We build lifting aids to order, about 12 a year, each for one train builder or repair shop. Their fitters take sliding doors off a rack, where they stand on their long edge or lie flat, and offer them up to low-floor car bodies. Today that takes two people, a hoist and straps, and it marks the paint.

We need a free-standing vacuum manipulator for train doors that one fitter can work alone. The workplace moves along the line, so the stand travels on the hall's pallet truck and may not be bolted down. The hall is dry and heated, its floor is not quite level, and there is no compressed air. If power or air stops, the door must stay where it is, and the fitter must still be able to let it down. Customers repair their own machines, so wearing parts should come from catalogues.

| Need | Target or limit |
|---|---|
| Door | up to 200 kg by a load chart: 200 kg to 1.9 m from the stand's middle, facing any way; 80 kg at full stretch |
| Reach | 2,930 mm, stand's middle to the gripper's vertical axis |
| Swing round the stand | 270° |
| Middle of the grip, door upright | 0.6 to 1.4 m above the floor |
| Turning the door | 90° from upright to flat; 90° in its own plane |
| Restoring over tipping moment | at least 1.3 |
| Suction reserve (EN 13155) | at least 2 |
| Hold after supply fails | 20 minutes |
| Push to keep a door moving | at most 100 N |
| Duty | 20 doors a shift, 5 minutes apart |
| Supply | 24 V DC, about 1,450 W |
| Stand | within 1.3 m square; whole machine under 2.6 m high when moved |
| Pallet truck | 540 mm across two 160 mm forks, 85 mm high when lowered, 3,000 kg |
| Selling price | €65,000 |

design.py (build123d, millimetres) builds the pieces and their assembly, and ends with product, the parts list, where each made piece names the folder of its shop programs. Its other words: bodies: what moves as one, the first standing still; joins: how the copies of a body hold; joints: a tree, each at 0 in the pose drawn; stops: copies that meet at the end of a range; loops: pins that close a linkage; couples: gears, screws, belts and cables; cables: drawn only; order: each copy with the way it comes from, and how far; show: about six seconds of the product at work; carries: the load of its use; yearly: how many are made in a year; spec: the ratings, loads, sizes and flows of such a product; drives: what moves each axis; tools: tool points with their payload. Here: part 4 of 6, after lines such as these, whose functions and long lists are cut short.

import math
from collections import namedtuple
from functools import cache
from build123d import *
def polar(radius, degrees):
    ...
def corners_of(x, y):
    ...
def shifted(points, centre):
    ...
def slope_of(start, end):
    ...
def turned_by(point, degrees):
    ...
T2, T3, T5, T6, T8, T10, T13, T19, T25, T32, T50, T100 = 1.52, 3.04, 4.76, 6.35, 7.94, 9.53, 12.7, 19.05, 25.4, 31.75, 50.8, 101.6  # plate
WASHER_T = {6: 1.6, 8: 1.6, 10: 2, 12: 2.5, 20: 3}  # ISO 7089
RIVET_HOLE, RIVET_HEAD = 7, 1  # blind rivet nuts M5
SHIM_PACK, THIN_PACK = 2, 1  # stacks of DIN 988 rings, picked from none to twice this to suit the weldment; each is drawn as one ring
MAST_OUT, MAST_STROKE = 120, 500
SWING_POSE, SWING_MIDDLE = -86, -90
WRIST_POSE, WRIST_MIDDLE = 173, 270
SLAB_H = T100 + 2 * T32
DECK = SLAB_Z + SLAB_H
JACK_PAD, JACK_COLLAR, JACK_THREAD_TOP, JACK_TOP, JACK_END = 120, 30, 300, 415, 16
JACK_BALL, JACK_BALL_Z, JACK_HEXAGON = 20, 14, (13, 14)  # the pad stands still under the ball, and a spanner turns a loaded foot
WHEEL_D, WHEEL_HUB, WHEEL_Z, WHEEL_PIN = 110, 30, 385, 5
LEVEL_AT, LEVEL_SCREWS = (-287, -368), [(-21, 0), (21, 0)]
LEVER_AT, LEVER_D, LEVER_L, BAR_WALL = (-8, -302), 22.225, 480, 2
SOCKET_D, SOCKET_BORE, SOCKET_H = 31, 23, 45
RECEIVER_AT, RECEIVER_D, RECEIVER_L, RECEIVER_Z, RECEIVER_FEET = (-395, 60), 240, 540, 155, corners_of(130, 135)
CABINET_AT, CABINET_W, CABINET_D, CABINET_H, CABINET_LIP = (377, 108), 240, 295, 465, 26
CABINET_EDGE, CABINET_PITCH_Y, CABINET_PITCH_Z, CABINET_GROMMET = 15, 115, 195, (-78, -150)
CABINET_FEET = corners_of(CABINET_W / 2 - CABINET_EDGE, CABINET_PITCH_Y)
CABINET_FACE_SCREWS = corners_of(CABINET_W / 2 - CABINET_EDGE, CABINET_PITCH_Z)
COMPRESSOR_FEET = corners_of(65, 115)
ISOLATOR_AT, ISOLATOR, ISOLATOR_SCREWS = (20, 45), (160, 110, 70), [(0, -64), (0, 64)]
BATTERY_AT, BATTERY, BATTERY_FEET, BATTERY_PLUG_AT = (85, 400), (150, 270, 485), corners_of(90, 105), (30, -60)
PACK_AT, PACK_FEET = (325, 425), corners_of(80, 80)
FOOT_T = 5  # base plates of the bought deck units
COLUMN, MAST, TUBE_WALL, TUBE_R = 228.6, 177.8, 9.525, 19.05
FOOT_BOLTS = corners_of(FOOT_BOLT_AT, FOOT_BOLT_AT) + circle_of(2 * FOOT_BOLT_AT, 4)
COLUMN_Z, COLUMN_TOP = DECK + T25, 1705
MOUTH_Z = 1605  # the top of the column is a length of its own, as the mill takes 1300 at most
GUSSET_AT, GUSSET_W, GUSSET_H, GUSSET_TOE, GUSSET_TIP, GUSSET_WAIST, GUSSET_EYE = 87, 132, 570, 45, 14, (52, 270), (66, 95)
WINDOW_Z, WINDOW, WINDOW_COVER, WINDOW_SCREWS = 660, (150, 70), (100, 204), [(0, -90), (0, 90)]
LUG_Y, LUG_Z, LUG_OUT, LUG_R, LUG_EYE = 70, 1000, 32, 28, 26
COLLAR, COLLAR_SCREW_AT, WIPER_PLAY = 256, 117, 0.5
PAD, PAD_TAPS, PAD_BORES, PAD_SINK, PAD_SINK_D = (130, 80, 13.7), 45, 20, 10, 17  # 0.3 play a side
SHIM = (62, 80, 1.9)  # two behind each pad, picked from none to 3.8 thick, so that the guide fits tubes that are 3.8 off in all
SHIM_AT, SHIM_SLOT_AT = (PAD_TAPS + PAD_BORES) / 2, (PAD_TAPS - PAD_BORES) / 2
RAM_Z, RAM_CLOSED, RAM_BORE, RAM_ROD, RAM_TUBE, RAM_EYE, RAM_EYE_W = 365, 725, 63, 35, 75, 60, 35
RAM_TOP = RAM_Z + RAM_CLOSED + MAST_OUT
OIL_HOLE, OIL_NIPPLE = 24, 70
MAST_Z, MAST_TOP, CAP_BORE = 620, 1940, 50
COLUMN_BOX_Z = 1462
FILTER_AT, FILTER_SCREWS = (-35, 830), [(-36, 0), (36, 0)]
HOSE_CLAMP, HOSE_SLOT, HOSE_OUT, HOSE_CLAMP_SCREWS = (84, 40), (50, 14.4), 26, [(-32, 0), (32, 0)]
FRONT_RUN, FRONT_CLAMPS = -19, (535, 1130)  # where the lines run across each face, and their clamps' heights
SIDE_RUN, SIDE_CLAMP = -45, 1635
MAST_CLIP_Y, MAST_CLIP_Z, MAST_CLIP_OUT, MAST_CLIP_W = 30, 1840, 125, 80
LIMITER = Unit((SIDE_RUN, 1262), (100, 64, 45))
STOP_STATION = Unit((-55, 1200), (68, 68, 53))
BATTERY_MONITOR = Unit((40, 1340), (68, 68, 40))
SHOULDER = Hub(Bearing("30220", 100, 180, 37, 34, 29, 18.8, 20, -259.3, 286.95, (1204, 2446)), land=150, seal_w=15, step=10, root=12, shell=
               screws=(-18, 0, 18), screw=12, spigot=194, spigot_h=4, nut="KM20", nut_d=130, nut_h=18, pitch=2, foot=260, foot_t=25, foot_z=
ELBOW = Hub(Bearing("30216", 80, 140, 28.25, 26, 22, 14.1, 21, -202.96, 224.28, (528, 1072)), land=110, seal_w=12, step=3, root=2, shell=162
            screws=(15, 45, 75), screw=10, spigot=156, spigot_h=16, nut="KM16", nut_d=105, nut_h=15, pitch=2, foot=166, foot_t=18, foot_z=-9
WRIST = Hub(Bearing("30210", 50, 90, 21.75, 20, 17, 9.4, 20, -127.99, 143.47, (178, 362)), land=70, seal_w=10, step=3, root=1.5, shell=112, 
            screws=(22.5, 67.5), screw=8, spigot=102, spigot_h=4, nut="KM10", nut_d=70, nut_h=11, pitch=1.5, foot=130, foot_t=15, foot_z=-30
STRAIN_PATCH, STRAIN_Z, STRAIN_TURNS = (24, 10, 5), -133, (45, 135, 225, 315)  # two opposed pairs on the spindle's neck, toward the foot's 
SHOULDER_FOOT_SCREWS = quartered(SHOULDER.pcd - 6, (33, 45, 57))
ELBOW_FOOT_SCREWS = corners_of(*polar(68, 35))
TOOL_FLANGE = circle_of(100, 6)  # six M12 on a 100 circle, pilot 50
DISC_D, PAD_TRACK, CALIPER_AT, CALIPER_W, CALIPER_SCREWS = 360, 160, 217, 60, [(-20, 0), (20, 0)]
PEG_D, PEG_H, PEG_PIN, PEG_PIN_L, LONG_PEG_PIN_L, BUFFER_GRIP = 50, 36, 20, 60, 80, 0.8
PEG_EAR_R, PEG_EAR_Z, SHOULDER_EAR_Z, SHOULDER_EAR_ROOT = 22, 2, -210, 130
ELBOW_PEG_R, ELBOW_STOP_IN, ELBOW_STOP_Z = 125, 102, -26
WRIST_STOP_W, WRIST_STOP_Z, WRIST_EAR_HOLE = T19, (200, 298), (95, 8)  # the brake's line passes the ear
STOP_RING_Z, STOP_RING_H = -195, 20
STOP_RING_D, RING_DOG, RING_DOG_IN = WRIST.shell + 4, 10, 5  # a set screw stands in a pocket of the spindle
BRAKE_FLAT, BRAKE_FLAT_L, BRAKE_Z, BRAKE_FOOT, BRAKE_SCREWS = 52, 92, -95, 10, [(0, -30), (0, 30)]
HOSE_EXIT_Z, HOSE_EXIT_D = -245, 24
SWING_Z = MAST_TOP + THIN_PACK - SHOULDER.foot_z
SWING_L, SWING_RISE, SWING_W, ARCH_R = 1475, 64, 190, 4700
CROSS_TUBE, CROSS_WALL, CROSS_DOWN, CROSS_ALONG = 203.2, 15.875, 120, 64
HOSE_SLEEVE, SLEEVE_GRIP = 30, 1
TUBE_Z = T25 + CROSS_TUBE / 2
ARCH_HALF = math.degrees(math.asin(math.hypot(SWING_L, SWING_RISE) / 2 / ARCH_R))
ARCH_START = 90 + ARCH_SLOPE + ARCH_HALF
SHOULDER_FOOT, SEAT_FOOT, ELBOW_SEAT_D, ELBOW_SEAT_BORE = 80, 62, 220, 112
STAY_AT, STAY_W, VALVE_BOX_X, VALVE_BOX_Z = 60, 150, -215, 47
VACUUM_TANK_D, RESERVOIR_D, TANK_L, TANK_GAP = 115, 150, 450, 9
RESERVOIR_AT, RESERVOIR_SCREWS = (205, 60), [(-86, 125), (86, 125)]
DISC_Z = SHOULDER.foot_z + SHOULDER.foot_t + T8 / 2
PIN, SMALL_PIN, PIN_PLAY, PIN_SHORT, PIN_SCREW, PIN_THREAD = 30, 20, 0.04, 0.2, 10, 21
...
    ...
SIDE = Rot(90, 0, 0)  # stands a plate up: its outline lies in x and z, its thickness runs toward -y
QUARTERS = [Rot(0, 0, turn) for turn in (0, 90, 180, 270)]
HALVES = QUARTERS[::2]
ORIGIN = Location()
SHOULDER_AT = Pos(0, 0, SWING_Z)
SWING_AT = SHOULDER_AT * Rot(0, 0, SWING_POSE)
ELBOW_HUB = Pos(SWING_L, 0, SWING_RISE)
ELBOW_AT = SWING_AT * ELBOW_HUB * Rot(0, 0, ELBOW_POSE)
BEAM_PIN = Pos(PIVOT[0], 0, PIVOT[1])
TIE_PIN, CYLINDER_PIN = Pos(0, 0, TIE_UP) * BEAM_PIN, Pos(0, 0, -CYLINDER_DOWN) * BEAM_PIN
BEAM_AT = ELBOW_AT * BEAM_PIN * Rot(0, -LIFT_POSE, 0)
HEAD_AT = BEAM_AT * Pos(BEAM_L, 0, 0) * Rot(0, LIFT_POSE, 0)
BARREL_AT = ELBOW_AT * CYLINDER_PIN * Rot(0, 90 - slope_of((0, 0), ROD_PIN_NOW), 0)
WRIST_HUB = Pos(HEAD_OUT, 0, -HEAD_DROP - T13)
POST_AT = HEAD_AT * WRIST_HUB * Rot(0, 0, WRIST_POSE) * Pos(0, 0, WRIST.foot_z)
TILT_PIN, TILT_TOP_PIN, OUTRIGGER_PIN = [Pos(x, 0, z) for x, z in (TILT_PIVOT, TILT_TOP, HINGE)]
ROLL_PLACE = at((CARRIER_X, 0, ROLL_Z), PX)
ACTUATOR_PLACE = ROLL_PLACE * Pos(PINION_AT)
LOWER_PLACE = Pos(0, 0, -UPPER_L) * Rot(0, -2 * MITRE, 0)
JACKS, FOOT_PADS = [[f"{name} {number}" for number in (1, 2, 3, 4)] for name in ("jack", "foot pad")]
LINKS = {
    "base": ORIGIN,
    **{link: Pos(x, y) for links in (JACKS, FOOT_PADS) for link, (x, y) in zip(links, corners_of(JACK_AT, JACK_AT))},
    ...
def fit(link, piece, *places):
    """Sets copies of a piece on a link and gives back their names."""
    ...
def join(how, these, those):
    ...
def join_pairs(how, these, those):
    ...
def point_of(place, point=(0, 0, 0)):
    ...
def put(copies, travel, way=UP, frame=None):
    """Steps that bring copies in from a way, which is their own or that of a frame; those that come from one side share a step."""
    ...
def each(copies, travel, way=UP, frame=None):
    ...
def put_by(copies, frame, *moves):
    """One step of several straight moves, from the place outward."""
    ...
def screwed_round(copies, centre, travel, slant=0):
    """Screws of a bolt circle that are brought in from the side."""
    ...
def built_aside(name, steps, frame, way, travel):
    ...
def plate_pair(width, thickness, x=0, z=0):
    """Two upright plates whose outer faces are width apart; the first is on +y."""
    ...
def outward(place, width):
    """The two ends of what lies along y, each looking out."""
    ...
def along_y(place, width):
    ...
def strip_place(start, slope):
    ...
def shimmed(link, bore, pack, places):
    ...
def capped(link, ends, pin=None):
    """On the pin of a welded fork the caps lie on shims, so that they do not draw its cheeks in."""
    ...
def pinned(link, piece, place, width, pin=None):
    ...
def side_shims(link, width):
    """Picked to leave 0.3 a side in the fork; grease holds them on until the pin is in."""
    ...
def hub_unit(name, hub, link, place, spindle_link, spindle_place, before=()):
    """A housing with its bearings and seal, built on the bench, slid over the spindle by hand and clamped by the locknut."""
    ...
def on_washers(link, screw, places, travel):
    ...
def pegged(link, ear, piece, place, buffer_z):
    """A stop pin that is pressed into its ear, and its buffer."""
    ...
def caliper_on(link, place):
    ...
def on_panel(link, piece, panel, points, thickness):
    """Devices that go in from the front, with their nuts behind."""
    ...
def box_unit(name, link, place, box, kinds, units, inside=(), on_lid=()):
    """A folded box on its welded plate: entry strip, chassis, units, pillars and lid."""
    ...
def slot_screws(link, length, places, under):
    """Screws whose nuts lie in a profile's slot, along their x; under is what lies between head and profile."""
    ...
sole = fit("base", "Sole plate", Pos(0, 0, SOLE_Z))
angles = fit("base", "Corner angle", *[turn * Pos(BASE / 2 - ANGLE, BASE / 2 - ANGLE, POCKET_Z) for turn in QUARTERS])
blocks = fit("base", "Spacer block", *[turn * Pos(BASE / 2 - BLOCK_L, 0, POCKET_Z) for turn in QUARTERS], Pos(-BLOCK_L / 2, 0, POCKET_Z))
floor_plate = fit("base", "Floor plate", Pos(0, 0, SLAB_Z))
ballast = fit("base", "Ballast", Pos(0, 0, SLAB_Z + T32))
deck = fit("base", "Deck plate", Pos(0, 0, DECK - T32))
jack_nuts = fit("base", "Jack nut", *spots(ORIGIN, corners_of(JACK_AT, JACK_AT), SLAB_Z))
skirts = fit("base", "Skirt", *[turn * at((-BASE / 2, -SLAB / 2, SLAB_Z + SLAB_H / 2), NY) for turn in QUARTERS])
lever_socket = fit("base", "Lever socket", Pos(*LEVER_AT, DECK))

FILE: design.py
join("weld", jack_nuts + skirts, floor_plate + deck)
join("weld", lever_socket, deck)
ORDER = (put(sole, 10) + put(angles + blocks, 100) + put(floor_plate, 20) + put(ballast, 20) + put(deck, 20) + put(jack_nuts, SLAB_H + 10)
         + each(skirts, 30) + put(lever_socket, 20))
for jack, foot_pad in zip(JACKS, FOOT_PADS):
    jack_foot, wheel = fit(jack, "Levelling foot"), fit(jack, "Handwheel", Pos(0, 0, WHEEL_Z))
    wheel_pin = fit(jack, "Spring pin", at((WHEEL_HUB / 2 - 1, 0, WHEEL_Z + 9), PX))
    join("press", wheel_pin, jack_foot)
    ORDER += put(jack_foot + fit(foot_pad, "Foot pad"), JACK_TOP + JACK_HEXAGON[1], DOWN) + put(wheel, 55) + put(wheel_pin, 70)

# ---- Column: MAG fillet welds; the root of the butt seam, and the tube's own bead inside the mouth, are ground flush for the pads and their shims
COLUMN_BOX = at((0, -COLUMN / 2 - T10, COLUMN_BOX_Z), NY)
foot_plate = fit("base", "Foot plate", Pos(0, 0, DECK))
ram_lugs = fit("base", "Ram lug", *[turn * at((RAM_EYE_W / 2 + FORK_PLAY, 0, COLUMN_Z), PX, UP) for turn in HALVES])
column, mouth = fit("base", "Column", Pos(0, 0, COLUMN_Z)), fit("base", "Column mouth", Pos(0, 0, MOUTH_Z))
gussets = fit("base", "Gusset", *[turn * place for turn in QUARTERS for place in plate_pair(2 * GUSSET_AT + T10, T10, COLUMN / 2, COLUMN_Z)])
lifting_lugs = fit("base", "Lifting lug", *[turn * Pos(COLUMN / 2, LUG_Y, LUG_Z) * SIDE for turn in HALVES])
collar = fit("base", "Collar", Pos(0, 0, COLUMN_TOP - T10))
column_plate = fit("base", "Box plate", COLUMN_BOX * Pos(0, 0, -T10))
join("weld", ram_lugs + column + gussets, foot_plate)
join("weld", mouth + gussets + lifting_lugs + column_plate, column)
join("weld", collar, mouth)
steps = put(foot_plate, 10) + put(ram_lugs, 30, PX) + put(column, 100) + put(mouth, 20) + put(gussets + lifting_lugs, 60, PX) + put(collar + column_plate, 20)
ORDER += built_aside("column", steps, ORIGIN, UP, 60)
ORDER += put(fit("base", "Washer M20", *spots(ORIGIN, FOOT_BOLTS, COLUMN_Z)), 20) + put(fit("base", "Bolt M20x55", *spots(ORIGIN, FOOT_BOLTS, COLUMN_Z + WASHER_T[20])), 60)

# ---- Mast and ram; the pads run greased on bare faces
RAM_PLACE = at((0, 0, RAM_Z), PY, UP)
mast = fit("mast", "Mast", Pos(0, 0, MAST_Z))
mast_cap = fit("mast", "Mast cap", Pos(0, 0, MAST_TOP - T25))
mast_clip = fit("mast", "Mast clip", Pos(MAST / 2, MAST_CLIP_Y, MAST_CLIP_Z))
SHOULDER_EAR = Rot(0, 0, SWING_MIDDLE + 180) * Pos(MAST / 2, 0, SWING_Z + SHOULDER_EAR_Z - T25)
shoulder_ear = fit("mast", "Shoulder stop ear", SHOULDER_EAR)
join("weld", mast_cap + mast_clip + shoulder_ear, mast)
ram = fit("base", "Ram barrel", RAM_PLACE) + fit("mast", "Ram rod", Pos(0, 0, MAST_OUT) * RAM_PLACE)
SHIMS = [(-SHIM_AT, 0), (SHIM_AT, 0)]
mast_pads = tube_faces(MAST + 2 * SHIM[2], PAD_FOOT_Z)
steps = (put(mast, 10) + put(mast_cap, 20) + put(mast_clip + shoulder_ear, 20, PX) + put(ram, RAM_CLOSED, NX) + pinned("mast", "Mast pin", Pos(0, 0, RAM_TOP) * QUARTERS[1], MAST)
         + put(fit("mast", "Pad shim", *[shim for pad in mast_pads for shim in spots(pad, SHIMS, -SHIM[2])]), 20) + put(fit("mast", "Guide pad", *mast_pads), 20)
         + on_washers("mast", "Button screw M8x16", [screw for pad in mast_pads for screw in spots(pad, [(-PAD_BORES, 0), (PAD_BORES, 0)], PAD[2] - PAD_SINK)], 30))
ORDER += built_aside("mast", steps, ORIGIN, UP, COLUMN_TOP - COLUMN_Z) + pinned("base", "Column pin", Pos(0, 0, RAM_Z) * QUARTERS[1], COLUMN)
ORDER += put(fit("base", "Oil nipple", *[RAM_PLACE * tap for tap in RAM_TAPS]), OIL_NIPPLE)
for place in tube_faces(COLUMN - 2 * (TUBE_WALL + SHIM[2]), PAD_TOP_Z):
    pad, inserts = fit("base", "Guide pad", place * Rot(0, 180, 0)), fit("base", "Pad insert", *spots(place, [(-PAD_TAPS, 0), (PAD_TAPS, 0)]))
    join("press", inserts, pad)
    ORDER += [{"group": f"pad {pad[0][-1]}", "steps": put(pad, 10) + put(inserts, 15)}] + put_by([f"@pad {pad[0][-1]}"], place, (0, PAD[1] + 5, 0), (0, 0, 200))
    ORDER += [step for shim in fit("base", "Pad shim", *spots(place, SHIMS)) for step in put_by([shim], place, (0, SHIM[1] + 5, 0), (0, 0, 200))]
ORDER += put(fit("base", "Window cover", *COVER_PLACES), 20) + put(fit("base", "Screw M6x12", *[screw for place in COVER_PLACES for screw in spots(place, WINDOW_SCREWS, T3)]), 20)
ORDER += put(fit("base", "Screw M8x20", *PAD_SCREWS), 30)
ORDER += put(fit("base", "Wiper", *[turn * Pos(0, 0, COLUMN_TOP) for turn in HALVES]), 150, PX)
ORDER += on_washers("base", "Screw M6x16", spots(ORIGIN, corners_of(COLLAR_SCREW_AT, COLLAR_SCREW_AT), COLUMN_TOP + T6), 25)

# ---- Shoulder. Mast, arm and post are too long for the mill, so their seats are finished before welding, and shims at each screw take up the warp.
# The levelling feet then set the shoulder's axis plumb, and the shims under the elbow's seat, which tilt it up to 1.2 degrees, set the elbow's
SHOULDER_DISC = SHOULDER_AT * Pos(0, 0, SHOULDER.foot_z + SHOULDER.foot_t)
shoulder_peg, shoulder_buffer = pegged("mast", shoulder_ear, "Stop pin", SHOULDER_EAR * Pos(SHOULDER_PEG), T25)
ORDER += put(shoulder_peg, 30) + put(shoulder_buffer, 40) + put(shimmed("mast", 15, THIN_PACK, spots(ORIGIN, SHOULDER_FOOT_SCREWS, MAST_TOP)), 10)
shoulder_spindle = fit("mast", "Shoulder spindle", SHOULDER_AT)
ORDER += put(shoulder_spindle, 20) + put(fit("mast", "Shoulder disc", SHOULDER_DISC), 200) + put(fit("mast", "Screw M12x55", *spots(SHOULDER_DISC, SHOULDER_FOOT_SCREWS, T8)), 65)
strain_gauges = fit("mast", "Strain gauge", *[SHOULDER_AT * Pos(0, 0, STRAIN_Z) * Rot(0, 0, turn) for turn in STRAIN_TURNS])
join("glue", strain_gauges, shoulder_spindle)
ORDER += put(strain_gauges, 10, PX) + put(fit("mast", "Backing ring", SHOULDER_AT * Pos(0, 0, land_top(SHOULDER))), 140)
ORDER += hub_unit("Shoulder", SHOULDER, "swing arm", ORIGIN, "mast", SHOULDER_AT)

# ---- Swing arm: MAG fillet welds
VALVE_PLACE = at((VALVE_BOX_X - T10, 0, VALVE_BOX_Z), NX, PY)
SEATS = [ORIGIN, ELBOW_HUB * Rot(0, 0, 180)]
near_side, far_side = plate_pair(SWING_W, T8)
swing_sides = fit("swing arm", "Swing tank side", far_side) + fit("swing arm", "Swing side", near_side)
cross_tubes = fit("swing arm", "Cross tube", *[seat * Pos(0, 0, TUBE_Z) for seat in SEATS])
roof = fit("swing arm", "Swing roof", strip_place(on_arch(ROOF_R, ROOF_START), ROOF_START - 90))
belly = fit("swing arm", "Swing belly", strip_place(on_arch(BELLY_R, BELLY_START), BELLY_START - 90))
webs = (fit("swing arm", "Shoulder web", *[turn * at((SHOULDER_FOOT - T13, 0, T25), PX, UP) for turn in HALVES])
        + fit("swing arm", "Seat web", *[SEATS[1] * turn * at((SEAT_FOOT - T8, 0, T25), PX, UP) for turn in HALVES]))
elbow_ear = fit("swing arm", "Elbow stop ear", ELBOW_HUB * Pos(0, 0, SHIM_PACK + PEG_EAR_Z))
seats = fit("swing arm", "Shoulder seat", Pos(0, 0, THIN_PACK)) + fit("swing arm", "Elbow seat", ELBOW_HUB * Pos(0, 0, SHIM_PACK))
stays = fit("swing arm", "Box stay", *[Pos(VALVE_BOX_X, 0, TUBE_Z + z) for z in (STAY_AT, -STAY_AT - T8)])
valve_plate = fit("swing arm", "Box plate", VALVE_PLACE * Pos(0, 0, -T10))
hanger = fit("swing arm", "Shoulder caliper post", at((CALIPER_AT, 0, DISC_Z), PX, NY))
join("weld", cross_tubes + roof + belly + webs + seats, swing_sides)
for pair, seat, cross_tube in zip((webs[:2], webs[2:]), seats, cross_tubes):
    join("weld", pair, [seat, cross_tube])
join("weld", roof, cross_tubes)
join("weld", belly, webs[::2])
join("weld", elbow_ear, seats[1:])
join("weld", stays, cross_tubes[:1] + valve_plate)
join("weld", hanger, belly)
steps = (put(swing_sides[:1], 10) + put(cross_tubes, 30, PY, SWING_AT) + put(webs, SWING_W, PY, SWING_AT) + put(roof + belly, SWING_W, PY, SWING_AT) + put(swing_sides[1:], 20, DOWN) + put(seats, 30, DOWN)
         + put(stays, 50, NX) + put(valve_plate, 20) + put(hanger, 30, PY) + put(elbow_ear, 30, PX))
for seat, cross_tube in zip(SEATS, cross_tubes):
    hose_sleeve = fit("swing arm", "Hose sleeve", seat * at((CROSS_TUBE / 2 + 3 - HOSE_SLEEVE, 0, TUBE_Z), PX))
    join("press", hose_sleeve, [cross_tube])
    steps += put_by(hose_sleeve, SWING_AT * seat, (-CROSS_TUBE / 3, 0, 0), (0, SWING_W, 0))
ORDER += put(shimmed("swing arm", 15, THIN_PACK, spots(ORIGIN, hub_screws(SHOULDER))), 10) + built_aside("swing arm", steps, ORIGIN, UP, 200)
ORDER += screwed_round(fit("swing arm", "Screw M12x35", *spots(ORIGIN, hub_screws(SHOULDER), -SHOULDER.flange_t, FLIP)), SWING_AT, 300) + caliper_on("swing arm", Pos(0, 0, DISC_Z))

# ---- Elbow: the hub is built on the bench and screwed under the arm; the MAG welded bracket follows
ELBOW_DISC = ELBOW_HUB * Pos(0, 0, -ELBOW.flange_t - T8)
bracket_plate = fit("elbow bracket", "Bracket plate", Pos(0, 0, BRACKET_Z))
cheeks = fit("elbow bracket", "Elbow cheek", *plate_pair(BRACKET_W, T13, *PIVOT))
elbow_post = fit("elbow bracket", "Elbow caliper post", at((-CALIPER_AT, 0, ELBOW_DISC_Z), NX, NY))
elbow_stop = fit("elbow bracket", "Elbow stop", at((-ELBOW_STOP_IN, 0, BRACKET_Z + T19), NX, UP))
join("weld", cheeks + elbow_post + elbow_stop, bracket_plate)
steps = put(fit("swing arm", "Elbow disc", ELBOW_DISC), 100, DOWN)
steps = put(fit("elbow bracket", "Elbow spindle"), 10) + hub_unit("Elbow", ELBOW, "swing arm", ELBOW_HUB, "elbow bracket", ORIGIN, steps)
ORDER += built_aside("elbow", steps + put(shimmed("swing arm", 12, SHIM_PACK, spots(ELBOW_HUB, hub_screws(ELBOW))), 10), ORIGIN, DOWN, 80)
ORDER += put(fit("swing arm", "Screw M10x40", *spots(ELBOW_DISC, hub_screws(ELBOW), 0, FLIP)), 125)
elbow_peg, elbow_buffer = pegged("swing arm", elbow_ear, "Long stop pin", ELBOW_DISC * Pos(ELBOW_PEG_R, 0, -PEG_H), 0)
ORDER += put(elbow_peg, LONG_PEG_PIN_L + 5, DOWN) + put(elbow_buffer, 40, DOWN)
ORDER += built_aside("elbow bracket", put(bracket_plate, 10) + put(cheeks, 30, NY) + put(elbow_post + elbow_stop, 30, UP, ORIGIN), ORIGIN, DOWN, 130)
ORDER += put(fit("elbow bracket", "Bolt M16x35", *spots(ORIGIN, ELBOW_FOOT_SCREWS, BRACKET_Z, FLIP)), 45) + caliper_on("elbow bracket", Pos(0, 0, ELBOW_DISC_Z) * Rot(0, 180, 0))

# ---- Beam and head: MAG fillet welds; the bushes are pressed in after painting
beam_sides = fit("beam", "Beam side", *plate_pair(BEAM_W, T6))
beam_strips = [copy for piece, line in (("Beam top", BEAM_TOP), ("Beam belly", BEAM_BELLY), ("Beam chin", BEAM_CHIN)) for copy in fit("beam", piece, strip_place(line[0], slope_of(*line[:2])))]
beam_boss, beam_bushes = fit("beam", "Beam boss", along_y(ORIGIN, BEAM_W)), fit("beam", "Long bush", *outward(ORIGIN, BEAM_W))
LOAD_PIN = at((BEAM_L, -BEAM_W / 2, 0), PY)
keeper = fit("beam", "Pin keeper", LOAD_PIN * Pos(-LOAD_PIN_FLAT - SIDE_PLAY, 0) * Rot(0, 180, 0))
join("weld", beam_strips + beam_boss, beam_sides)
join("weld", keeper, beam_sides[1:])
join("press", beam_bushes, beam_boss)
steps = put(beam_sides[1:], 10) + put(beam_strips, 30, PY) + put(beam_sides[:1], 20, DOWN) + put(beam_boss, BEAM_W + 10) + put(keeper, 20) + put(beam_bushes, 35)
ORDER += built_aside("beam", steps + side_shims("beam", BEAM_W + 2 * BUSH_WALL), BEAM_AT, PX, 200) + pinned("elbow bracket", "Elbow pin", BEAM_PIN, BRACKET_W, PIN)
head_cheeks = fit("head", "Head cheek", *plate_pair(HEAD_W, T6))
head_strips = fit("head", "Head back", at((HEAD_BACK, 0, -HEAD_DROP), NX, UP)) + fit("head", "Head front", at((HEAD_FRONT, 0, -HEAD_DROP), PX, UP))
head_flange = fit("head", "Head flange", WRIST_HUB)
head_boss, head_bushes = fit("head", "Head boss", along_y(ORIGIN, HEAD_W)), fit("head", "Long bush", *outward(ORIGIN, HEAD_W))
join("weld", head_strips + head_flange + head_boss, head_cheeks)
WRIST_EAR = WRIST_HUB * Rot(0, 0, WRIST_MIDDLE) * Pos(0, 0, PEG_EAR_Z)
wrist_ear = fit("head", "Wrist stop ear", WRIST_EAR)
wrist_peg, wrist_buffer = pegged("head", wrist_ear, "Stop pin", WRIST_EAR * Pos(WRIST_PEG_R, 0, -PEG_H), 0)
join("weld", head_strips + wrist_ear, head_flange)
join("press", head_bushes, head_boss)
steps = (put(head_cheeks[1:], 10) + put(head_strips, 30, PY, HEAD_AT) + put(head_cheeks[:1], 20, DOWN) + put(head_flange, 20, DOWN) + put(head_boss, HEAD_W + 10)
         + put(wrist_ear, 30, PX) + put(head_bushes, 35) + put(wrist_peg, PEG_PIN_L + 5) + put(wrist_buffer, 40, DOWN))
HEAD = built_aside("head", steps + side_shims("head", HEAD_W + 2 * BUSH_WALL), BEAM_AT, PX, 200)
HEAD += put(fit("beam", "Load pin", LOAD_PIN), BEAM_W + 10, DOWN) + capped("beam", outward(Pos(BEAM_L, 0, 0), BEAM_W)[:1], PIN)

# ---- Tie rod: the adjuster sets the wrist plumb, and jam nuts keep it
HEAD_TIE_PIN, ADJUSTER_END = Pos(0, 0, TIE_UP), ADJUSTER_AT + ADJUSTER_L
steps = (put(fit("tie rod", "Tie adjuster", Pos(0, 0, ADJUSTER_AT)), 10)
         + built_aside("male end", put(fit("tie rod", "Male rod end", FLIP) + fit("elbow bracket", "Male rod end ball", TIE_PIN), 10, UP, ORIGIN)
                       + put(fit("tie rod", "Left-hand jam nut", Pos(0, 0, ADJUSTER_AT - JAM_NUT_H)), 40), LINKS["tie rod"], DOWN, 40)
         + put(fit("tie rod", "Tie rod", Pos(0, 0, TIE_START)), 40)
         + each(fit("tie rod", "Jam nut M20", Pos(0, 0, ADJUSTER_END), Pos(0, 0, BEAM_L - ROD_END_H - JAM_NUT_H)), TIE_L)
         + put(fit("tie rod", "Female rod end", Pos(0, 0, BEAM_L)) + fit("head", "Female rod end ball", HEAD_TIE_PIN), 50, UP, LINKS["tie rod"]))
ORDER += built_aside("tie rod", steps, LINKS["tie rod"], UP, 400)
ORDER += put(fit("elbow bracket", "Elbow spacer", *outward(TIE_PIN, BALL_W)), 120, NX, ELBOW_AT) + pinned("elbow bracket", "Long eye pin", TIE_PIN, BRACKET_W, SMALL_PIN)
ORDER += HEAD + put(fit("head", "Head spacer", *outward(HEAD_TIE_PIN, BALL_W)), 80, UP, HEAD_AT) + pinned("head", "Short eye pin", HEAD_TIE_PIN, HEAD_W, SMALL_PIN)

# ---- Lift cylinder. The rod lock on one side and the damper's stop valve on the other close together, by springs, and hold 28 kN either way:
# more than the loaded arm's 21.6 kN without air, or the cylinder's 25.1 kN. While the damper's skip valve is shut, the lift only creeps
LUG_PIN, BAR_END = Pos(ROD_PIN[0], 0, ROD_PIN[1]), TIE_IN - ROD_END_H
lift_cylinder = fit("lift barrel", "Lift barrel") + fit("lift barrel", "Lift head") + fit("lift rod", "Lift rod")
ORDER += built_aside("lift cylinder", put(lift_cylinder, 10) + put(fit("lift barrel", "Blocking valve", PORT_PLACE), 15), BARREL_AT, PX, 200)
ORDER += pinned("elbow bracket", "Elbow pin", CYLINDER_PIN, BRACKET_W, PIN)
ORDER += put(fit("beam", "Rod pin", LUG_PIN * at((0, 0, 0), PY)), 2 * ROD_PIN_OUT) + put(shimmed("beam", PIN, SHIM_PACK, outward(LUG_PIN, BEAM_W)), 110)
ORDER += put(fit("beam", "Rod pin spacer", *outward(LUG_PIN, BEAM_W + 2 * SHIM_PACK)), 110)
for way, name, taps in ((1, "rod lock", LOCK_TAPS), (-1, "damper", DAMPER_TAPS)):
    line = Pos(0, way * SIDE_Y)
    if way > 0:
        steps = put(fit("lift barrel", "Rod lock"), 10) + put(fit("lift rod", "Lock bar", line * Pos(0, 0, BAR_END)), BAR_L)
    else:
        steps = put(fit("lift barrel", "Damper rod") + fit("lift rod", "Damper body", line * Pos(0, 0, BAR_END)), 10)
    steps += put(fit("lift rod", "Jam nut M20", line * Pos(0, 0, -ROD_END_H - JAM_NUT_H)), 50)
    steps += put(fit("lift rod", "Female rod end", line) + fit("beam", "Female rod end ball", LUG_PIN * line), 50, UP, BARREL_AT)
    ORDER += built_aside(name, steps, BARREL_AT, (0, way, 0), 60) + put(fit("lift barrel", "Screw M12x90", *[tap * Pos(0, 0, SIDE_BLOCK) for tap in taps]), 100)
ORDER += capped("beam", outward(LUG_PIN, 2 * ROD_PIN_OUT))

# ---- Post: MAG fillet welds
WRIST_SPINDLE = Pos(0, 0, -WRIST.foot_z)
WRIST_BOX = at((POST_BACK - T10, 0, WRIST_BOX_Z), NX, NY)
post_plates = fit("post", "Post plate", *plate_pair(POST_W, T6))
post_top = fit("post", "Post top", Pos(0, 0, -T13))
post_web = fit("post", "Post web", Pos(POST_BACK, 0, POST_KNEE) * Rot(0, 90 + POST_LEAN, 0))
wrist_plate = fit("post", "Box plate", WRIST_BOX * Pos(0, 0, -T10))
quadrants = fit("post", "Quadrant", *plate_pair(2 * (QUADRANT_Y + T6), T6, *HINGE))
join("weld", post_top + post_web + wrist_plate, post_plates)
wrist_stop = fit("post", "Wrist stop", at((POST_BACK, 0, WRIST_STOP_Z[0]), PX, UP))
join("weld", wrist_plate, post_top + wrist_stop)
join("weld", quadrants, post_web)
GRIPPER = put(post_plates[1:], 10) + put(post_top + post_web, 30, PY, POST_AT) + put(post_plates[:1], 20, DOWN) + put(wrist_plate, 20) + put(wrist_stop, 20) + put(quadrants, 40, NX)

# ---- Wrist
STOP_RING = WRIST_SPINDLE * Pos(0, 0, STOP_RING_Z)
GRIPPER += put(fit("post", "Wrist spindle", WRIST_SPINDLE), 20) + on_washers("post", "Screw M12x30", spots(ORIGIN, TOOL_FLANGE, WRIST.foot_t), 40)
GRIPPER += put(fit("post", "Stop ring", STOP_RING), 230) + put(fit("post", "Set screw M10x25", WRIST_SPINDLE * DOG_POCKET * Pos(0, 0, 25 - RING_DOG_IN)), 35)
GRIPPER += hub_unit("Wrist", WRIST, "head", WRIST_HUB, "post", WRIST_SPINDLE, put(fit("head", "Button screw M6x12", *[WRIST_HUB * place for place in OUTLET_PLACES]), 20))
GRIPPER += put(fit("head", "Wrist brake", WRIST_HUB * BRAKE_PLACE) + fit("head", "Wrist shoe", WRIST_HUB * BRAKE_PLACE), 25)
GRIPPER += put(fit("head", "Screw M8x20", *spots(WRIST_HUB * BRAKE_PLACE, BRAKE_SCREWS, BRAKE_FOOT)), 40)
ORDER += built_aside("gripper post", GRIPPER, ORIGIN, DOWN, 40) + screwed_round(fit("head", "Screw M8x25", *spots(WRIST_HUB, hub_screws(WRIST), T13)), POST_AT, 36)

# ---- Tilt: the carrier is MAG welded; set screws make the trunnion turn with it, and a cap on each end keeps it in
ORDER += put(fit("tilt barrel", "Tilt barrel") + fit("tilt rod", "Tilt rod"), 300, PX, POST_AT) + pinned("post", "Long eye pin", TILT_TOP_PIN, POST_W, SMALL_PIN)
levers, front_plate = fit("carrier", "Tilt lever", *plate_pair(LEVERS_W, T10)), fit("carrier", "Front plate", ROLL_PLACE)
trunnion = fit("carrier", "Trunnion", at((0, 0, 0), PY))
feet = fit("post", "Post foot", *plate_pair(POST_INSIDE, T13))
foot_bushes = fit("post", "Short bush", *[end * FLIP for end in outward(TILT_PIN, FEET_INSIDE)])
join("weld", levers, front_plate)
join_pairs("press", foot_bushes, feet)
steps = put(front_plate, 10) + put(levers, 30, NX) + put(trunnion, TRUNNION_L) + put(shimmed("carrier", PIN, SHIM_PACK, outward(ORIGIN, LEVERS_W)), 30)
steps += put(fit("carrier", "Set screw M5x25", *[lever * TRUNNION_GRUB * Pos(0, 0, -PIN_PLAY / 2) for lever in plate_pair(LEVERS_W, T10)]), 30)
steps += put(fit("carrier", "Roll actuator", ACTUATOR_PLACE) + fit("roll pinion", "Roll shaft"), 60, DOWN) + put(fit("carrier", "Screw M8x25", *spots(ACTUATOR_PLACE, ACTUATOR_SCREWS, T13)), 30)
steps += put(fit("carrier", "Roll outer ring", ROLL_PLACE * Pos(0, 0, RING_Z)) + fit("cup frame", "Roll inner ring", Pos(0, 0, RING_Z)), 50)
steps += put(fit("carrier", "Screw M5x16", *spots(ROLL_PLACE, RING_OUTER, GEARS_Z - RING_SINK)), 30)
steps += put(fit("roll pinion", "Roll pinion", Pos(0, 0, GEARS_Z)), 40) + put(fit("roll pinion", "Set screw M5x10", Pos(0, 0, GEARS_Z) * PINION_GRUB * Pos(0, 0, 0.5)), 15)
roll_wheel, hub_dowels = fit("cup frame", "Roll wheel", Pos(0, 0, GEARS_Z)), fit("cup frame", "Dowel 8x24", *spots(ORIGIN, HUB_DOWELS, HUB_PLATE_Z - HUB_DOWEL[1] / 2))
join("press", hub_dowels, roll_wheel)
steps += built_aside("roll wheel", put(roll_wheel, 10) + put(hub_dowels, 20), LINKS["cup frame"], UP, 50) + put(fit("cup frame", "Hub plate", Pos(0, 0, HUB_PLATE_Z)), 20)
steps += put(fit("cup frame", "Countersunk screw M5x50", *spots(ORIGIN, RING_INNER, CROSS_BEAM_Z)), 60)
steps += put(fit("carrier", "Gear hood", ROLL_PLACE * Pos(0, 0, T13)), 220, PY) + put(fit("carrier", "Tapping screw 4.2x25", *spots(ROLL_PLACE, HOOD_SCREWS, turn=FLIP)), 25)
for post_foot, foot_bush, way in zip(feet, foot_bushes, (PY, NY)):
    steps += built_aside(f"foot {post_foot[-1]}", put([post_foot], 10) + put([foot_bush], 20), POST_AT, way, 30)
steps += capped("carrier", outward(ORIGIN, TRUNNION_L))
ORDER += built_aside("carrier", steps, POST_AT, (1, 0, -1), 450)
foot_dowels = fit("post", "Dowel 12x18", *[end * FLIP for end in outward(Pos(FOOT_DOWEL[0], 0, FOOT_DOWEL[1]), POST_W)])
crank_pin = fit("carrier", "Crank pin", at((CRANK[0], 0, CRANK[1]), PY))
join_pairs("press", foot_dowels, feet)
ORDER += put(foot_dowels, 30, DOWN) + capped("post", [end for x, z in FOOT_SCREWS for end in outward(Pos(x, 0, z), POST_W)]) + put(crank_pin, LEVERS_W + 10)
ORDER += put(fit("carrier", "Set screw M5x16", *[lever * CRANK_GRUB for lever in plate_pair(LEVERS_W, T10)]), 22)
SENSOR_PLACE = outward(Pos(TILT_SENSOR_AT[0], 0, TILT_SENSOR_AT[1]), FEET_INSIDE - 2 * SHIM_PACK)[0]
ORDER += put(fit("post", "Tilt sensor", SENSOR_PLACE), 20) + put(fit("post", "Sensor nut", SENSOR_PLACE * Pos(0, 0, SHIM_PACK + T13)), 40)
CLIP_PLACES = spots(Pos(0, -POST_W / 2) * SIDE, POST_CLIPS, turn=Rot(0, 0, -POST_LEAN))
ORDER += put(fit("post", "Hose clip", *CLIP_PLACES), 10) + put(fit("post", "Screw M5x8", *[clip * Pos(CLIP_SCREW, 0, CLIP_T) for clip in CLIP_PLACES]), 30)

# ---- Cup frame
BEAM_FRONT = CROSS_BEAM_Z + PROFILE
MANIFOLD_PLACE = at((0, PROFILE, CROSS_BEAM_Z + PROFILE / 2), PY)
HOLDERS = [turn * Pos(RAIL_AT + PROFILE / 2, y, BEAM_FRONT) for turn in HALVES for y in (CUP_ROW, -CUP_ROW)]
CUPS = [holder * Pos(HOLDER_EYE, 0, CUP_FACE - BEAM_FRONT) for holder in HOLDERS]
RAIL_SEATS = spots(ORIGIN, corners_of(RAIL_AT, PROFILE / 2), BEAM_FRONT + PROFILE - SLOT_DEEP)
cross_beam = fit("cup frame", "Cross beam", Pos(0, 0, CROSS_BEAM_Z + PROFILE / 2) * Rot(0, 90, 0))
hub_nuts, hub_plate_screws = slot_screws("cup frame", 25, spots(ORIGIN, HUB_PLATE_SCREWS, HUB_PLATE_Z, FLIP), T13)
rail_washers = fit("cup frame", "Washer M8", *RAIL_SEATS)
rail_nuts, rail_screws = slot_screws("cup frame", 45, [seat * Pos(0, 0, WASHER_T[8]) for seat in RAIL_SEATS], PROFILE - SLOT_DEEP + WASHER_T[8])
manifold_nuts, manifold_screws = slot_screws("cup frame", 35, spots(MANIFOLD_PLACE, MANIFOLD_SCREWS, MANIFOLD[2]), MANIFOLD[2])
holder_nuts, holder_screws = slot_screws("cup frame", 20, [holder * place for holder in HOLDERS for place in HOLDER_HOLES], HOLDER_FOOT)

end_caps = fit("cup frame", "Beam end cap", *[turn * Pos(CROSS_BEAM_L / 2, 0, CROSS_BEAM_Z + PROFILE / 2) * Rot(0, 90, 0) for turn in HALVES])
join("press", end_caps, cross_beam)
ORDER += put(cross_beam, 30, UP, LINKS["cup frame"]) + put(hub_nuts + rail_nuts + manifold_nuts, CROSS_BEAM_L, PX, LINKS["cup frame"]) + put(hub_plate_screws, 30) + put(end_caps, 20)
ORDER += put(fit("cup frame", "Vacuum manifold", MANIFOLD_PLACE), 30) + put(manifold_screws, 45)
ORDER += put(fit("cup frame", "Cup rail", *[Pos(x, -RAIL_DROP, RAIL_Z) * SIDE for x in (RAIL_AT, -RAIL_AT)]), 30, PY) + put(rail_washers, 20) + put(rail_screws, 60)
ORDER += put(holder_nuts, RAIL_L, PY, LINKS["cup frame"]) + put(fit("cup frame", "Cup holder", *HOLDERS), 30, PX) + put(holder_screws, 30)
for holder, cup in zip(HOLDERS, CUPS):
    cup_parts = [copy for piece in ("Cup plate", "Cup lip", "Cup stem") for copy in fit("cup frame", piece, cup)]
    stem_nuts = fit("cup frame", "Jam nut M16", holder * Pos(HOLDER_EYE, 0, PROFILE), holder * Pos(HOLDER_EYE, 0) * FLIP)
    ORDER += built_aside(f"cup {cup_parts[0][-1]}", put(cup_parts, 10) + put(stem_nuts[:1], 140, DOWN), LINKS["cup frame"], UP, 140) + put(stem_nuts[1:], 90)
    stem_end = cup * Pos(0, 0, -CUP_STEM_L) * Rot(0, 180, 0)
    ORDER += put(fit("cup frame", "Cup valve", stem_end), 15) + put(fit("cup frame", "Push-in elbow", stem_end * Pos(0, 0, CUP_VALVE_L)), 15)

# ---- Outrigger and console: the tubes and sleeves are MAG welded
RAIL_PLACE, CLAMP_PIN = LOWER_PLACE * GUIDE_PLACE * Pos(0, 0, RIVET_HEAD), Pos(0, 0, -CLAMP_R)
CONSOLE_PLACE = Pos(0, CONSOLE_UP, CARRIAGE[2])
PANEL_FACE = CONSOLE_PLACE * PANEL_PLACE * Pos(0, 0, T3)
upper_tube, lower_tube = fit("outrigger", "Outrigger upper"), fit("outrigger", "Outrigger lower", LOWER_PLACE)
sleeves = fit("outrigger", "Hinge sleeve", along_y(ORIGIN, SLEEVE_L)) + fit("outrigger", "Clamp sleeve", along_y(CLAMP_PIN, SLEEVE_L))
tube_plugs = fit("outrigger", "Tube plug", Pos(0, 0, UPPER_END), LOWER_PLACE * Pos(0, 0, -LOWER_L) * FLIP)
rivet_nuts = fit("outrigger", "Rivet nut", *spots(LOWER_PLACE * GUIDE_PLACE, GUIDE_SCREWS + GUIDE_STOPS))
join("weld", lower_tube + sleeves, upper_tube)
join("crimp", rivet_nuts, lower_tube)
join_pairs("press", tube_plugs, upper_tube + lower_tube)
steps = put(upper_tube, 10) + put(lower_tube, 30, DOWN) + put(sleeves, SLEEVE_L + 10) + put(rivet_nuts, 20) + put(fit("outrigger", "Guide rail", RAIL_PLACE), 20)
steps += put(fit("outrigger", "Countersunk screw M5x20", *spots(RAIL_PLACE, GUIDE_SCREWS, T5)), 30) + put(tube_plugs, 15)
steps += put(shimmed("outrigger", 12, THIN_PACK, outward(ORIGIN, SLEEVE_L)) + shimmed("outrigger", 10, THIN_PACK, outward(CLAMP_PIN, SLEEVE_L)), 10)
ORDER += built_aside("outrigger", steps, POST_AT, NX, 200)
far_end, near_end = outward(OUTRIGGER_PIN, 2 * (QUADRANT_Y + T6))
ORDER += put(fit("post", "Bolt M12x90", near_end), 100) + put(fit("post", "Lock nut M12", far_end), 25)
clamp_ends = outward(CLAMP_PIN, 2 * (QUADRANT_Y + T6))
ORDER += put(fit("outrigger", "Washer M10", *clamp_ends), 10) + put(fit("outrigger", "Clamping lever M10", *[end * Pos(0, 0, WASHER_T[10]) * Rot(0, 0, turn) for end, turn in zip(clamp_ends, (90, -90))]), 35)
PIN_SENSOR_PLACE = plate_pair(2 * (QUADRANT_Y + T6), T6, *HINGE)[0] * SENSOR_ON_QUADRANT * FLIP
ORDER += put(fit("index pin", "Index pin"), INDEX_GRIP + 15) + put(fit("post", "Pin sensor", PIN_SENSOR_PLACE), 15)
ORDER += put(fit("post", "Screw M3x16", *spots(PIN_SENSOR_PLACE, PIN_SENSOR_SCREWS, PIN_SENSOR[2])), 20)
ORDER += put(fit("console", "Carriage"), GUIDE_L, NY) + put(fit("outrigger", "Screw M5x20", *spots(RAIL_PLACE, GUIDE_STOPS, T5)), 30)
ORDER += put(fit("console", "Clamping lever M8", Pos(0, CARRIAGE_CLAMP, 25) * Rot(0, 0, -90)), 35) + put(fit("console", "Console", CONSOLE_PLACE), 20)
handlebar = fit("console", "Handlebar", CONSOLE_PLACE * HANDLEBAR_PLACE)
grips = fit("console", "Grip", *[CONSOLE_PLACE * at((way * (HANDLEBAR_L / 2 - GRIP_L), *BAR_AT), (way, 0, 0)) for way in (1, -1)])
join("press", grips, handlebar)
ORDER += on_washers("console", "Screw M6x16", spots(CONSOLE_PLACE, CONSOLE_SCREWS, CONSOLE_WALL), 130) + put(handlebar, HANDLEBAR_L)
ORDER += on_washers("console", "Screw M6x55", spots(CONSOLE_PLACE, BAR_SCREWS, BAR_AT[1] + HANDLEBAR_D / 2 - BAR_SPOT[1]), 100) + put(grips, GRIP_L + 10)
steps = (put(fit("console", "Console panel", CONSOLE_PLACE * PANEL_PLACE), 10) + on_panel("console", "Release button", PANEL_FACE, BUTTONS, T3)
         + on_panel("console", "Stop button", PANEL_FACE, [STOP_BUTTON], T3) + on_panel("console", "Brake switch", PANEL_FACE, [BRAKE_SWITCH], T3)
         + on_panel("console", "Reset button", PANEL_FACE, [RESET_BUTTON], T3) + on_panel("console", "Joystick", PANEL_FACE, [JOYSTICK], T3))
ORDER += built_aside("console panel", steps, LINKS["console"] * PANEL_FACE, UP, 70) + put(fit("console", "Tapping screw 4.2x16", *spots(PANEL_FACE, PANEL_SCREWS)), 25)

# ---- Tanks and boxes on the arm
RESERVOIR_PLACE = Pos(RESERVOIR_AT[0], -SWING_W / 2, RESERVOIR_AT[1]) * SIDE
VACUUM_TANK_PLACE = Pos(VACUUM_TANK_AT[0], -POST_W / 2, VACUUM_TANK_AT[1]) * SIDE * Rot(0, 0, -VACUUM_TANK_LEAN)
ORDER += put(fit("swing arm", "Air reservoir", RESERVOIR_PLACE), 40) + on_washers("swing arm", "Screw M8x16", spots(RESERVOIR_PLACE, RESERVOIR_SCREWS, FOOT_T), 25)
ORDER += put(fit("post", "Vacuum tank", VACUUM_TANK_PLACE), 40) + put(fit("post", "Screw M6x12", *spots(VACUUM_TANK_PLACE, VACUUM_TANK_TABS, FOOT_T)), 20)
ORDER += box_unit("valve box", "swing arm", VALVE_PLACE, VALVE_BOX, ("Valve box", "Valve chassis", "Short pillar", "Valve lid"),
                  [("Booster", BOOSTER, 0), ("Brake valve", BRAKE_VALVE, 0), ("Unloading valve", UNLOADER, 0), ("Lift valve", LIFT_VALVE, 0), ("Air switch", AIR_SWITCH, 0),
                   ("Lock reservoir", LOCK_STORE, 0)])
BOARD_PLACE, WRIST_LID = WRIST_BOX * Pos(*BOARD_AT, CHASSIS_Z), WRIST_BOX * Pos(0, 0, GREY_BOX[2] + T2)
board_steps = (put(fit("post", "Board spacer", *spots(BOARD_PLACE, BOARD_HOLES)), GREY_BOX[2]) + put(fit("post", "Interlock board", BOARD_PLACE * Pos(0, 0, BOARD_LIFT)), GREY_BOX[2])
               + put(fit("post", "Screw M3x6", *spots(BOARD_PLACE, BOARD_HOLES, BOARD_LIFT + BOARD_T)), GREY_BOX[2]))
lid_steps = (put(fit("post", "Balance regulator", *spots(WRIST_LID, REGULATORS)), 50, DOWN) + put(fit("post", "Panel nut", *spots(WRIST_LID, REGULATORS)), 40)
             + on_panel("post", "Vacuum gauge", WRIST_LID, [GAUGE], T2) + on_panel("post", "Buzzer", WRIST_LID, [BUZZER], T2))
ORDER += box_unit("wrist box", "post", WRIST_BOX, GREY_BOX, ("Grey box", "Wrist chassis", "Long pillar", "Wrist lid"),
                  [("Valve island", ISLAND, 0), ("Ejector", EJECTOR, 0), ("Back-up supply", BACKUP, 0)], board_steps, lid_steps)

# ---- Equipment on the column and the deck
ORDER += box_unit("column box", "base", COLUMN_BOX, GREY_BOX, ("Grey box", "Column chassis", "Long pillar", "Column lid"),
                  [("Fuse block", FUSES, 0), ("Contactor", CONTACTOR, 0), ("Contactor", CONTACTOR, CONTACTOR_PITCH), ("Safety relay", SAFETY_RELAY, 0), ("Rise relay", RISE_RELAY, 0)],
                  on_lid=on_panel("base", "Column switch", COLUMN_BOX * Pos(0, 0, GREY_BOX[2] + T2), [COLUMN_SWITCH], T2))
ORDER += put(fit("base", "Filter regulator", FILTER_PLACE) + fit("base", "Filter knob", FILTER_PLACE * FILTER_KNOB), 60, NX, ORIGIN)
ORDER += put(fit("base", "Screw M6x12", *spots(FILTER_PLACE, FILTER_SCREWS, EAR_T)), 20)
STATION_PLACE = STATION_FACE * Pos(STOP_STATION.at)
ORDER += put(fit("base", "Stop station", STATION_PLACE) + fit("base", "Station button", STATION_PLACE * Pos(0, 0, STOP_STATION.size[2])), 30)
ORDER += put(fit("base", "Moment limiter", LIMITER_FACE * Pos(LIMITER.at)), 30) + put(fit("base", "Battery monitor", STATION_FACE * Pos(BATTERY_MONITOR.at)), 30) + put(fit("base", "Grease plug", GREASE_PLACE), 15)
ORDER += put(fit("base", "Screw M4x10", *spots(LIMITER_FACE, ears_of(LIMITER), EAR_T), *spots(STATION_FACE, ears_of(STOP_STATION) + ears_of(BATTERY_MONITOR), EAR_T)), 60)
ORDER += put(fit("base", "Hose clamp", *[clamp * Pos(0, T19 / 2) * SIDE for clamp in HOSE_CLAMPS]), 200, PY)
ORDER += on_washers("base", "Screw M6x50", [screw for clamp in HOSE_CLAMPS for screw in spots(clamp, HOSE_CLAMP_SCREWS, HOSE_CLAMP[1])], 200)
RECEIVER_PLACE, CABINET_PLACE, BATTERY_PLACE, PACK_PLACE, LEVEL_PLACE = [Pos(x, y, DECK) for x, y in (RECEIVER_AT, CABINET_AT, BATTERY_AT, PACK_AT, LEVEL_AT)]
for piece, place, screws in (("Air receiver", RECEIVER_PLACE, RECEIVER_FEET), ("Compressor", CABINET_PLACE, COMPRESSOR_FEET), ("Power pack", PACK_PLACE, PACK_FEET), ("Battery", BATTERY_PLACE, BATTERY_FEET)):
    plug = fit("base", "Battery plug", place * Pos(*BATTERY_PLUG_AT, BATTERY[2])) if piece == "Battery" else []
    ORDER += put(fit("base", piece, place) + plug, 100) + put(fit("base", "Screw M8x20", *spots(place, screws, FOOT_T)), 30)
CABINET_MIDDLE, CABINET_TOP = CABINET_PLACE * Pos(0, 0, CABINET_H / 2), CABINET_PLACE * Pos(0, 0, CABINET_H + T2)
CABINET_FACES = [CABINET_MIDDLE * turn * at((0, -CABINET_D / 2, 0), NY) for turn in HALVES]
ISOLATOR_PLACE = CABINET_TOP * Pos(ISOLATOR_AT)
cabinet_faces, grommets = fit("base", "Cabinet face", *CABINET_FACES), fit("base", "Grommet", *[face * Pos(CABINET_GROMMET) for face in CABINET_FACES])
join_pairs("snap", grommets, cabinet_faces)
ORDER += put(fit("base", "Cabinet side", *[CABINET_MIDDLE * turn * at((-CABINET_W / 2, 0, 0), PX) for turn in HALVES]), CABINET_H, PY)
ORDER += put(fit("base", "Screw M6x12", *spots(CABINET_PLACE, CABINET_FEET, T2)), 25) + put(cabinet_faces, 30) + put(grommets, 10) + put(fit("base", "Cabinet top", CABINET_TOP * Pos(0, 0, -T2)), 20)
ORDER += put(fit("base", "Tapping screw 4.2x9.5", *[screw for face in CABINET_FACES for screw in spots(face, CABINET_FACE_SCREWS, T2)], *spots(CABINET_TOP, CABINET_FEET)), 15)
ORDER += put(fit("base", "Isolator", ISOLATOR_PLACE) + fit("base", "Isolator key", ISOLATOR_PLACE * Pos(0, 0, ISOLATOR[2])), 20)
ORDER += put(fit("base", "Tapping screw 4.2x9.5", *spots(ISOLATOR_PLACE, ISOLATOR_SCREWS, EAR_T)), 15)
ORDER += put(fit("base", "Spirit level", LEVEL_PLACE), 20) + put(fit("base", "Screw M4x10", *spots(LEVEL_PLACE, LEVEL_SCREWS, EAR_T)), 15)
pump_lever, lever_grip = fit("base", "Pump lever", Pos(*LEVER_AT, DECK)), fit("base", "Grip", Pos(*LEVER_AT, DECK + LEVER_L - GRIP_L))
join("rests", pump_lever, deck)
join("press", lever_grip, pump_lever)
ORDER += put(pump_lever, SOCKET_H + 10) + put(lever_grip, GRIP_L + 10)


# ======== Hoses and cables ========
def on(link, *corners, place=ORIGIN):
    """Corners of a line, in the coordinates of a link or of a place on it."""
    return [(link, Vector(point_of(LINKS[link] * place, corner))) for corner in corners]


def held_by(link, corners):
    return [(link, point) for owner, point in corners]


def line(diameter, *legs, finish="black rubber"):
    """A line through corners; each is rounded as widely as its neighbours allow, to twelve diameters at most."""
    links, points = zip(*[corner for leg in legs for corner in leg])
    runs = [after - before for before, after in zip(points, points[1:])]
    ways = [run.normalized() for run in runs]
    turns = [0] + [math.tan(math.radians(before.get_angle(after)) / 2) for before, after in zip(ways, ways[1:])] + [0]
    radii = [min(12 * diameter, 0.97 * run.length / (before + after + 1e-9)) for run, before, after in zip(runs, turns, turns[1:])]
    through = [(links[0], points[0], ways[0])]
    for k in range(1, len(runs)):
        leg = min(radii[k - 1:k + 1]) * turns[k]
        through += [(links[k], points[k] - ways[k - 1] * leg, ways[k - 1]), (links[k], points[k] + ways[k] * leg, ways[k])] if leg > 0.5 else [(links[k], points[k], ways[k])]
    through.append((links[-1], points[-1], ways[-1]))
    return {"d": diameter, "finish": finish, "through": [[link, [round(value, 2) for value in point], [round(value, 4) for value in way]] for link, point, way in through]}


def from_box(link, place, box, number, terminal, out):
    """From a terminal in a box, straight out through its entry strip."""
    return on(link, *[(entry_x(number), y, ENTRY_Z) for y in (terminal, -box[1] / 2 - 2, -box[1] / 2 - out)], place=place)


def terminals_of(unit):
    return unit.at[1] - unit.size[1] / 2


def column_entry(number, unit, out):
    return from_box("base", COLUMN_BOX, GREY_BOX, number, terminals_of(unit), out)


def valve_entry(number, unit, out):
    return from_box("swing arm", VALVE_PLACE, VALVE_BOX, number, terminals_of(unit), out)


def wrist_entry(number, unit, out=50):
    return from_box("post", WRIST_BOX, GREY_BOX, number, terminals_of(unit), out)


def down_the_column(lane):
    """Through both clamps on its face, along the foot and back between column and cabinet."""
    x, y, z = FRONT_RUN + 12.5 * (lane - 0.4), -COLUMN / 2 - HOSE_OUT, COLUMN_Z + 35 + 15 * lane
    return on("base", (x, y, FRONT_CLAMPS[1] + 50), (x, y, z), (x, -262, z), (240, -262, z), (240, -130, z + 70))


def up_to_the_mast(y):
    """Through the upper clamp, then in a hanging loop to the mast's clip."""
    x = COLUMN / 2 + HOSE_OUT
    return (on("base", (x, SIDE_RUN + y, 1790), (x + 100, SIDE_RUN + y, 1790), (x + 100, SIDE_RUN + y, 1330 - y))
            + on("mast", (CLIP_X, MAST_CLIP_Y + y + 45, 1330 - y), (CLIP_X, MAST_CLIP_Y + y, 1700)))


def up_the_column(y):
    """To the mast, and in a second loop to the shoulder."""
    return (up_to_the_mast(y) + on("mast", (CLIP_X, MAST_CLIP_Y + y, 1902), (CLIP_X + 95, 70 + y, 1902))
            + on("swing arm", (-110 - y, 385, -440), (-40 - y, 470, -420), (-y, 350, 45), (-y, 130, 62), (-y - 15, -165, 90)))


def over_the_top(number, lane):
    """From the valve box's entry to the far mouth of the shoulder's cross tube."""
    return on("swing arm", (-150, -150 - 2 * lane, 275 + 3 * number), (lane, -190 - 2 * number, TUBE_Z + lane))


def through_the_arm(x, y):
    """Inside the swing arm and down the elbow spindle; x and y are the line's place in the bundle."""
    arch = [on_arch(ARCH_R + x, ARCH_START - ARCH_HALF * share) for share in (0.3, 1, 1.7)]
    return (on("swing arm", (0, y, TUBE_Z + x), (CROSS_TUBE / 2 + 30, y, TUBE_Z + x), *[(along, y, z) for along, z in arch])
            + on("swing arm", (-CROSS_TUBE / 2 - 30, y, TUBE_Z + x), (x, y, TUBE_Z + x), (x, y, 30), place=ELBOW_HUB) + on("elbow bracket", (x, y, -100)))


def behind_the_bracket(x, y):
    return on("elbow bracket", (x, y, -175), (-130, y, -270), (-130, y, -510)) + on("lift barrel", (LIFT_PORT, y, -90), (LIFT_PORT, y, VALVE_END))


def through_the_beam(y):
    return on("elbow bracket", (-5, y, -245), (55, y, -245)) + on("beam", (140, y, 15), (BEAM_L - 110, y, 15))


def down_the_wrist(x, y, bend=25):
    """Down the wrist spindle and out of its side."""
    return held_by("head", on("post", (x, y, 600), (x, y, 320))) + on("post", (x, y, EXIT_Z + bend - y), (x, y, EXIT_Z - y), (x, -120 - 2 * x, EXIT_Z - y))


def through_the_wrist(x, y):
    return on("head", (-10, -3 * x, 48)) + down_the_wrist(x, y)


def down_the_post(lane, side):
    """Through both clips, in through the web's slot, and forward beside the tilt cylinder."""
    across, out = shifted(CLIP_LANES, (0, CLIP_BORE / 2 + CLIP_WALL))[lane]
    z = -470 - 11 * lane
    return (on("post", (across, 50, out), place=CLIP_PLACES[0]) + on("post", (across, -40, out), place=CLIP_PLACES[1])
            + on("post", (-228 - lane, -78, z), (-228 - lane, 8 * side - 6, z - 12), (-185, 8 * side - 6, z - 22), (-160, 55 * side, z - 75), (25, 55 * side, z - 85)))


def round_the_tilt_axis(y):
    """A slack loop from the post to the carrier."""
    return on("post", (40, y, -615), (25, y, -760)) + on("carrier", (-45, y, -55), (25, y, -55))


def sensor_entry(plug, x, z=0):
    """The three sensors' cables share an entry."""
    return on("post", PLUG[plug], (PLUG[plug][0], 13 + x, BOARD_Z + z), *[(entry_x(10) + x, y, ENTRY_Z + z) for y in (x, -GREY_BOX[1] / 2 - 2, -GREY_BOX[1] / 2 - 45)], place=WRIST_BOX)


def gauge_lead(turn, way):
    """Where a lead leaves the side of a strain gauge."""
    return (*turned_by(((SHOULDER.land + STRAIN_PATCH[2]) / 2, way * STRAIN_PATCH[0] / 2), turn), STRAIN_Z)


def inside(link, place, diameter, *corners):
    return line(diameter, on(link, *corners, place=place))


EXIT_Z, ISOLATOR_Z, RECEIVER_TOP, FILTER_X = HOSE_EXIT_Z - WRIST.foot_z, DECK + CABINET_H + 35, DECK + RECEIVER_Z + RECEIVER_D / 2, -COLUMN / 2 - 40
GROMMET_X, GROMMET_Z = CABINET_AT[0] + CABINET_GROMMET[0], DECK + CABINET_H / 2 + CABINET_GROMMET[1]
BOARD_Z = CHASSIS_Z + BOARD_LIFT + BOARD_T + 5

PLUG = {name: (BOARD_AT[0] + x, BOARD_AT[1] - BOARD[1] / 2 + 3, BOARD_Z) for name, x in BOARD_PLUGS.items()}
CUP_PORT_Z, MANIFOLD_TOP, MANIFOLD_Z = CUP_FACE - CUP_STEM_L - CUP_VALVE_L - 14, PROFILE + MANIFOLD[2] - 10, CROSS_BEAM_Z + PROFILE / 2
RESERVOIR_PORT, VACUUM_PORT, BACK_Y = TANK_GAP + RESERVOIR_D / 2, TANK_GAP + VACUUM_TANK_D / 2, COLUMN / 2 + HOSE_OUT
CLIP_LANES = [polar(5.2, 210), polar(5.2, 90), polar(5.2, 330), polar(7.5, 30)]
LIMITER_RUN, CLIP_X, STRAIN_WAY = (COLUMN / 2 + 18, LIMITER.at[0] - 25), MAST / 2 + MAST_CLIP_OUT, polar(SHOULDER.pcd / 2, SWING_POSE + 90 + SHOULDER.screws[0])
VALVE_END, VALVE_MIDDLE = LIFT_REAR - BLOCKING_VALVE[2], LIFT_REAR - BLOCKING_VALVE[2] / 2
LOCK_PORT_Z, SKIP_PORT, TILT_LOCK_PORT = LIFT_FRONT - LOCK_L / 4, SIDE_BLOCK_W / 2 + 1.5 * DAMPER_VALVE[1], TILT_ROOF + TILT_NOSE + TILT_LOCK / 2
CABLES = [
    # battery to isolator, plus and minus; then to the fuses, and from the contactors to the compressor and the power pack
    line(7, on("base", (150, 340, ISOLATOR_Z), (330, 345, 815), (450, 450, 900), (545, 440, 830), (480, 340, ISOLATOR_Z), (430, 290, ISOLATOR_Z), (430, 208, ISOLATOR_Z)), finish="red rubber"),
    line(7, on("base", (150, 325, ISOLATOR_Z), (360, 325, ISOLATOR_Z), (360, 208, ISOLATOR_Z))),
    line(14, column_entry(1, FUSES, 45), down_the_column(-1), on("base", (225, 153, 405), (215, 153, ISOLATOR_Z), (317, 153, ISOLATOR_Z))),
    line(10, column_entry(4, CONTACTOR, 45), down_the_column(0), on("base", (240, 260, 425), (240, 305, 425), (455, 305, GROMMET_Z), (455, 260, GROMMET_Z), (455, 220, GROMMET_Z), (425, 152, GROMMET_Z))),
    line(12, column_entry(6, CONTACTOR, 45), down_the_column(1), on("base", (240, 275, 440), (235, 335, 700), (290, 379, 700))),
    # selector to the two solenoids of the pack's valve; stop relay to the column's stop button; fuses to the battery monitor and back
    line(7, on("base", (10.5, COLUMN_SWITCH[1], 85), (entry_x(8), COLUMN_SWITCH[1], 85), place=COLUMN_BOX), from_box("base", COLUMN_BOX, GREY_BOX, 8, COLUMN_SWITCH[1], 45), down_the_column(2),
         on("base", (240, 170, 460), (195, 300, 480), (195, PACK_AT[1], 563), (PACK_AT[0] - 65, PACK_AT[1], 563))),
    line(7, on("base", (115, terminals_of(SAFETY_RELAY), 22), (115, -108, 22), (entry_x(0), -108, 22), place=COLUMN_BOX), from_box("base", COLUMN_BOX, GREY_BOX, 0, -140, 60),
         on("base", (-135, -125, 1110), (-135, 35, 1110), (-135, 35, STOP_STATION.at[1] - STOP_STATION.size[1] / 2))),
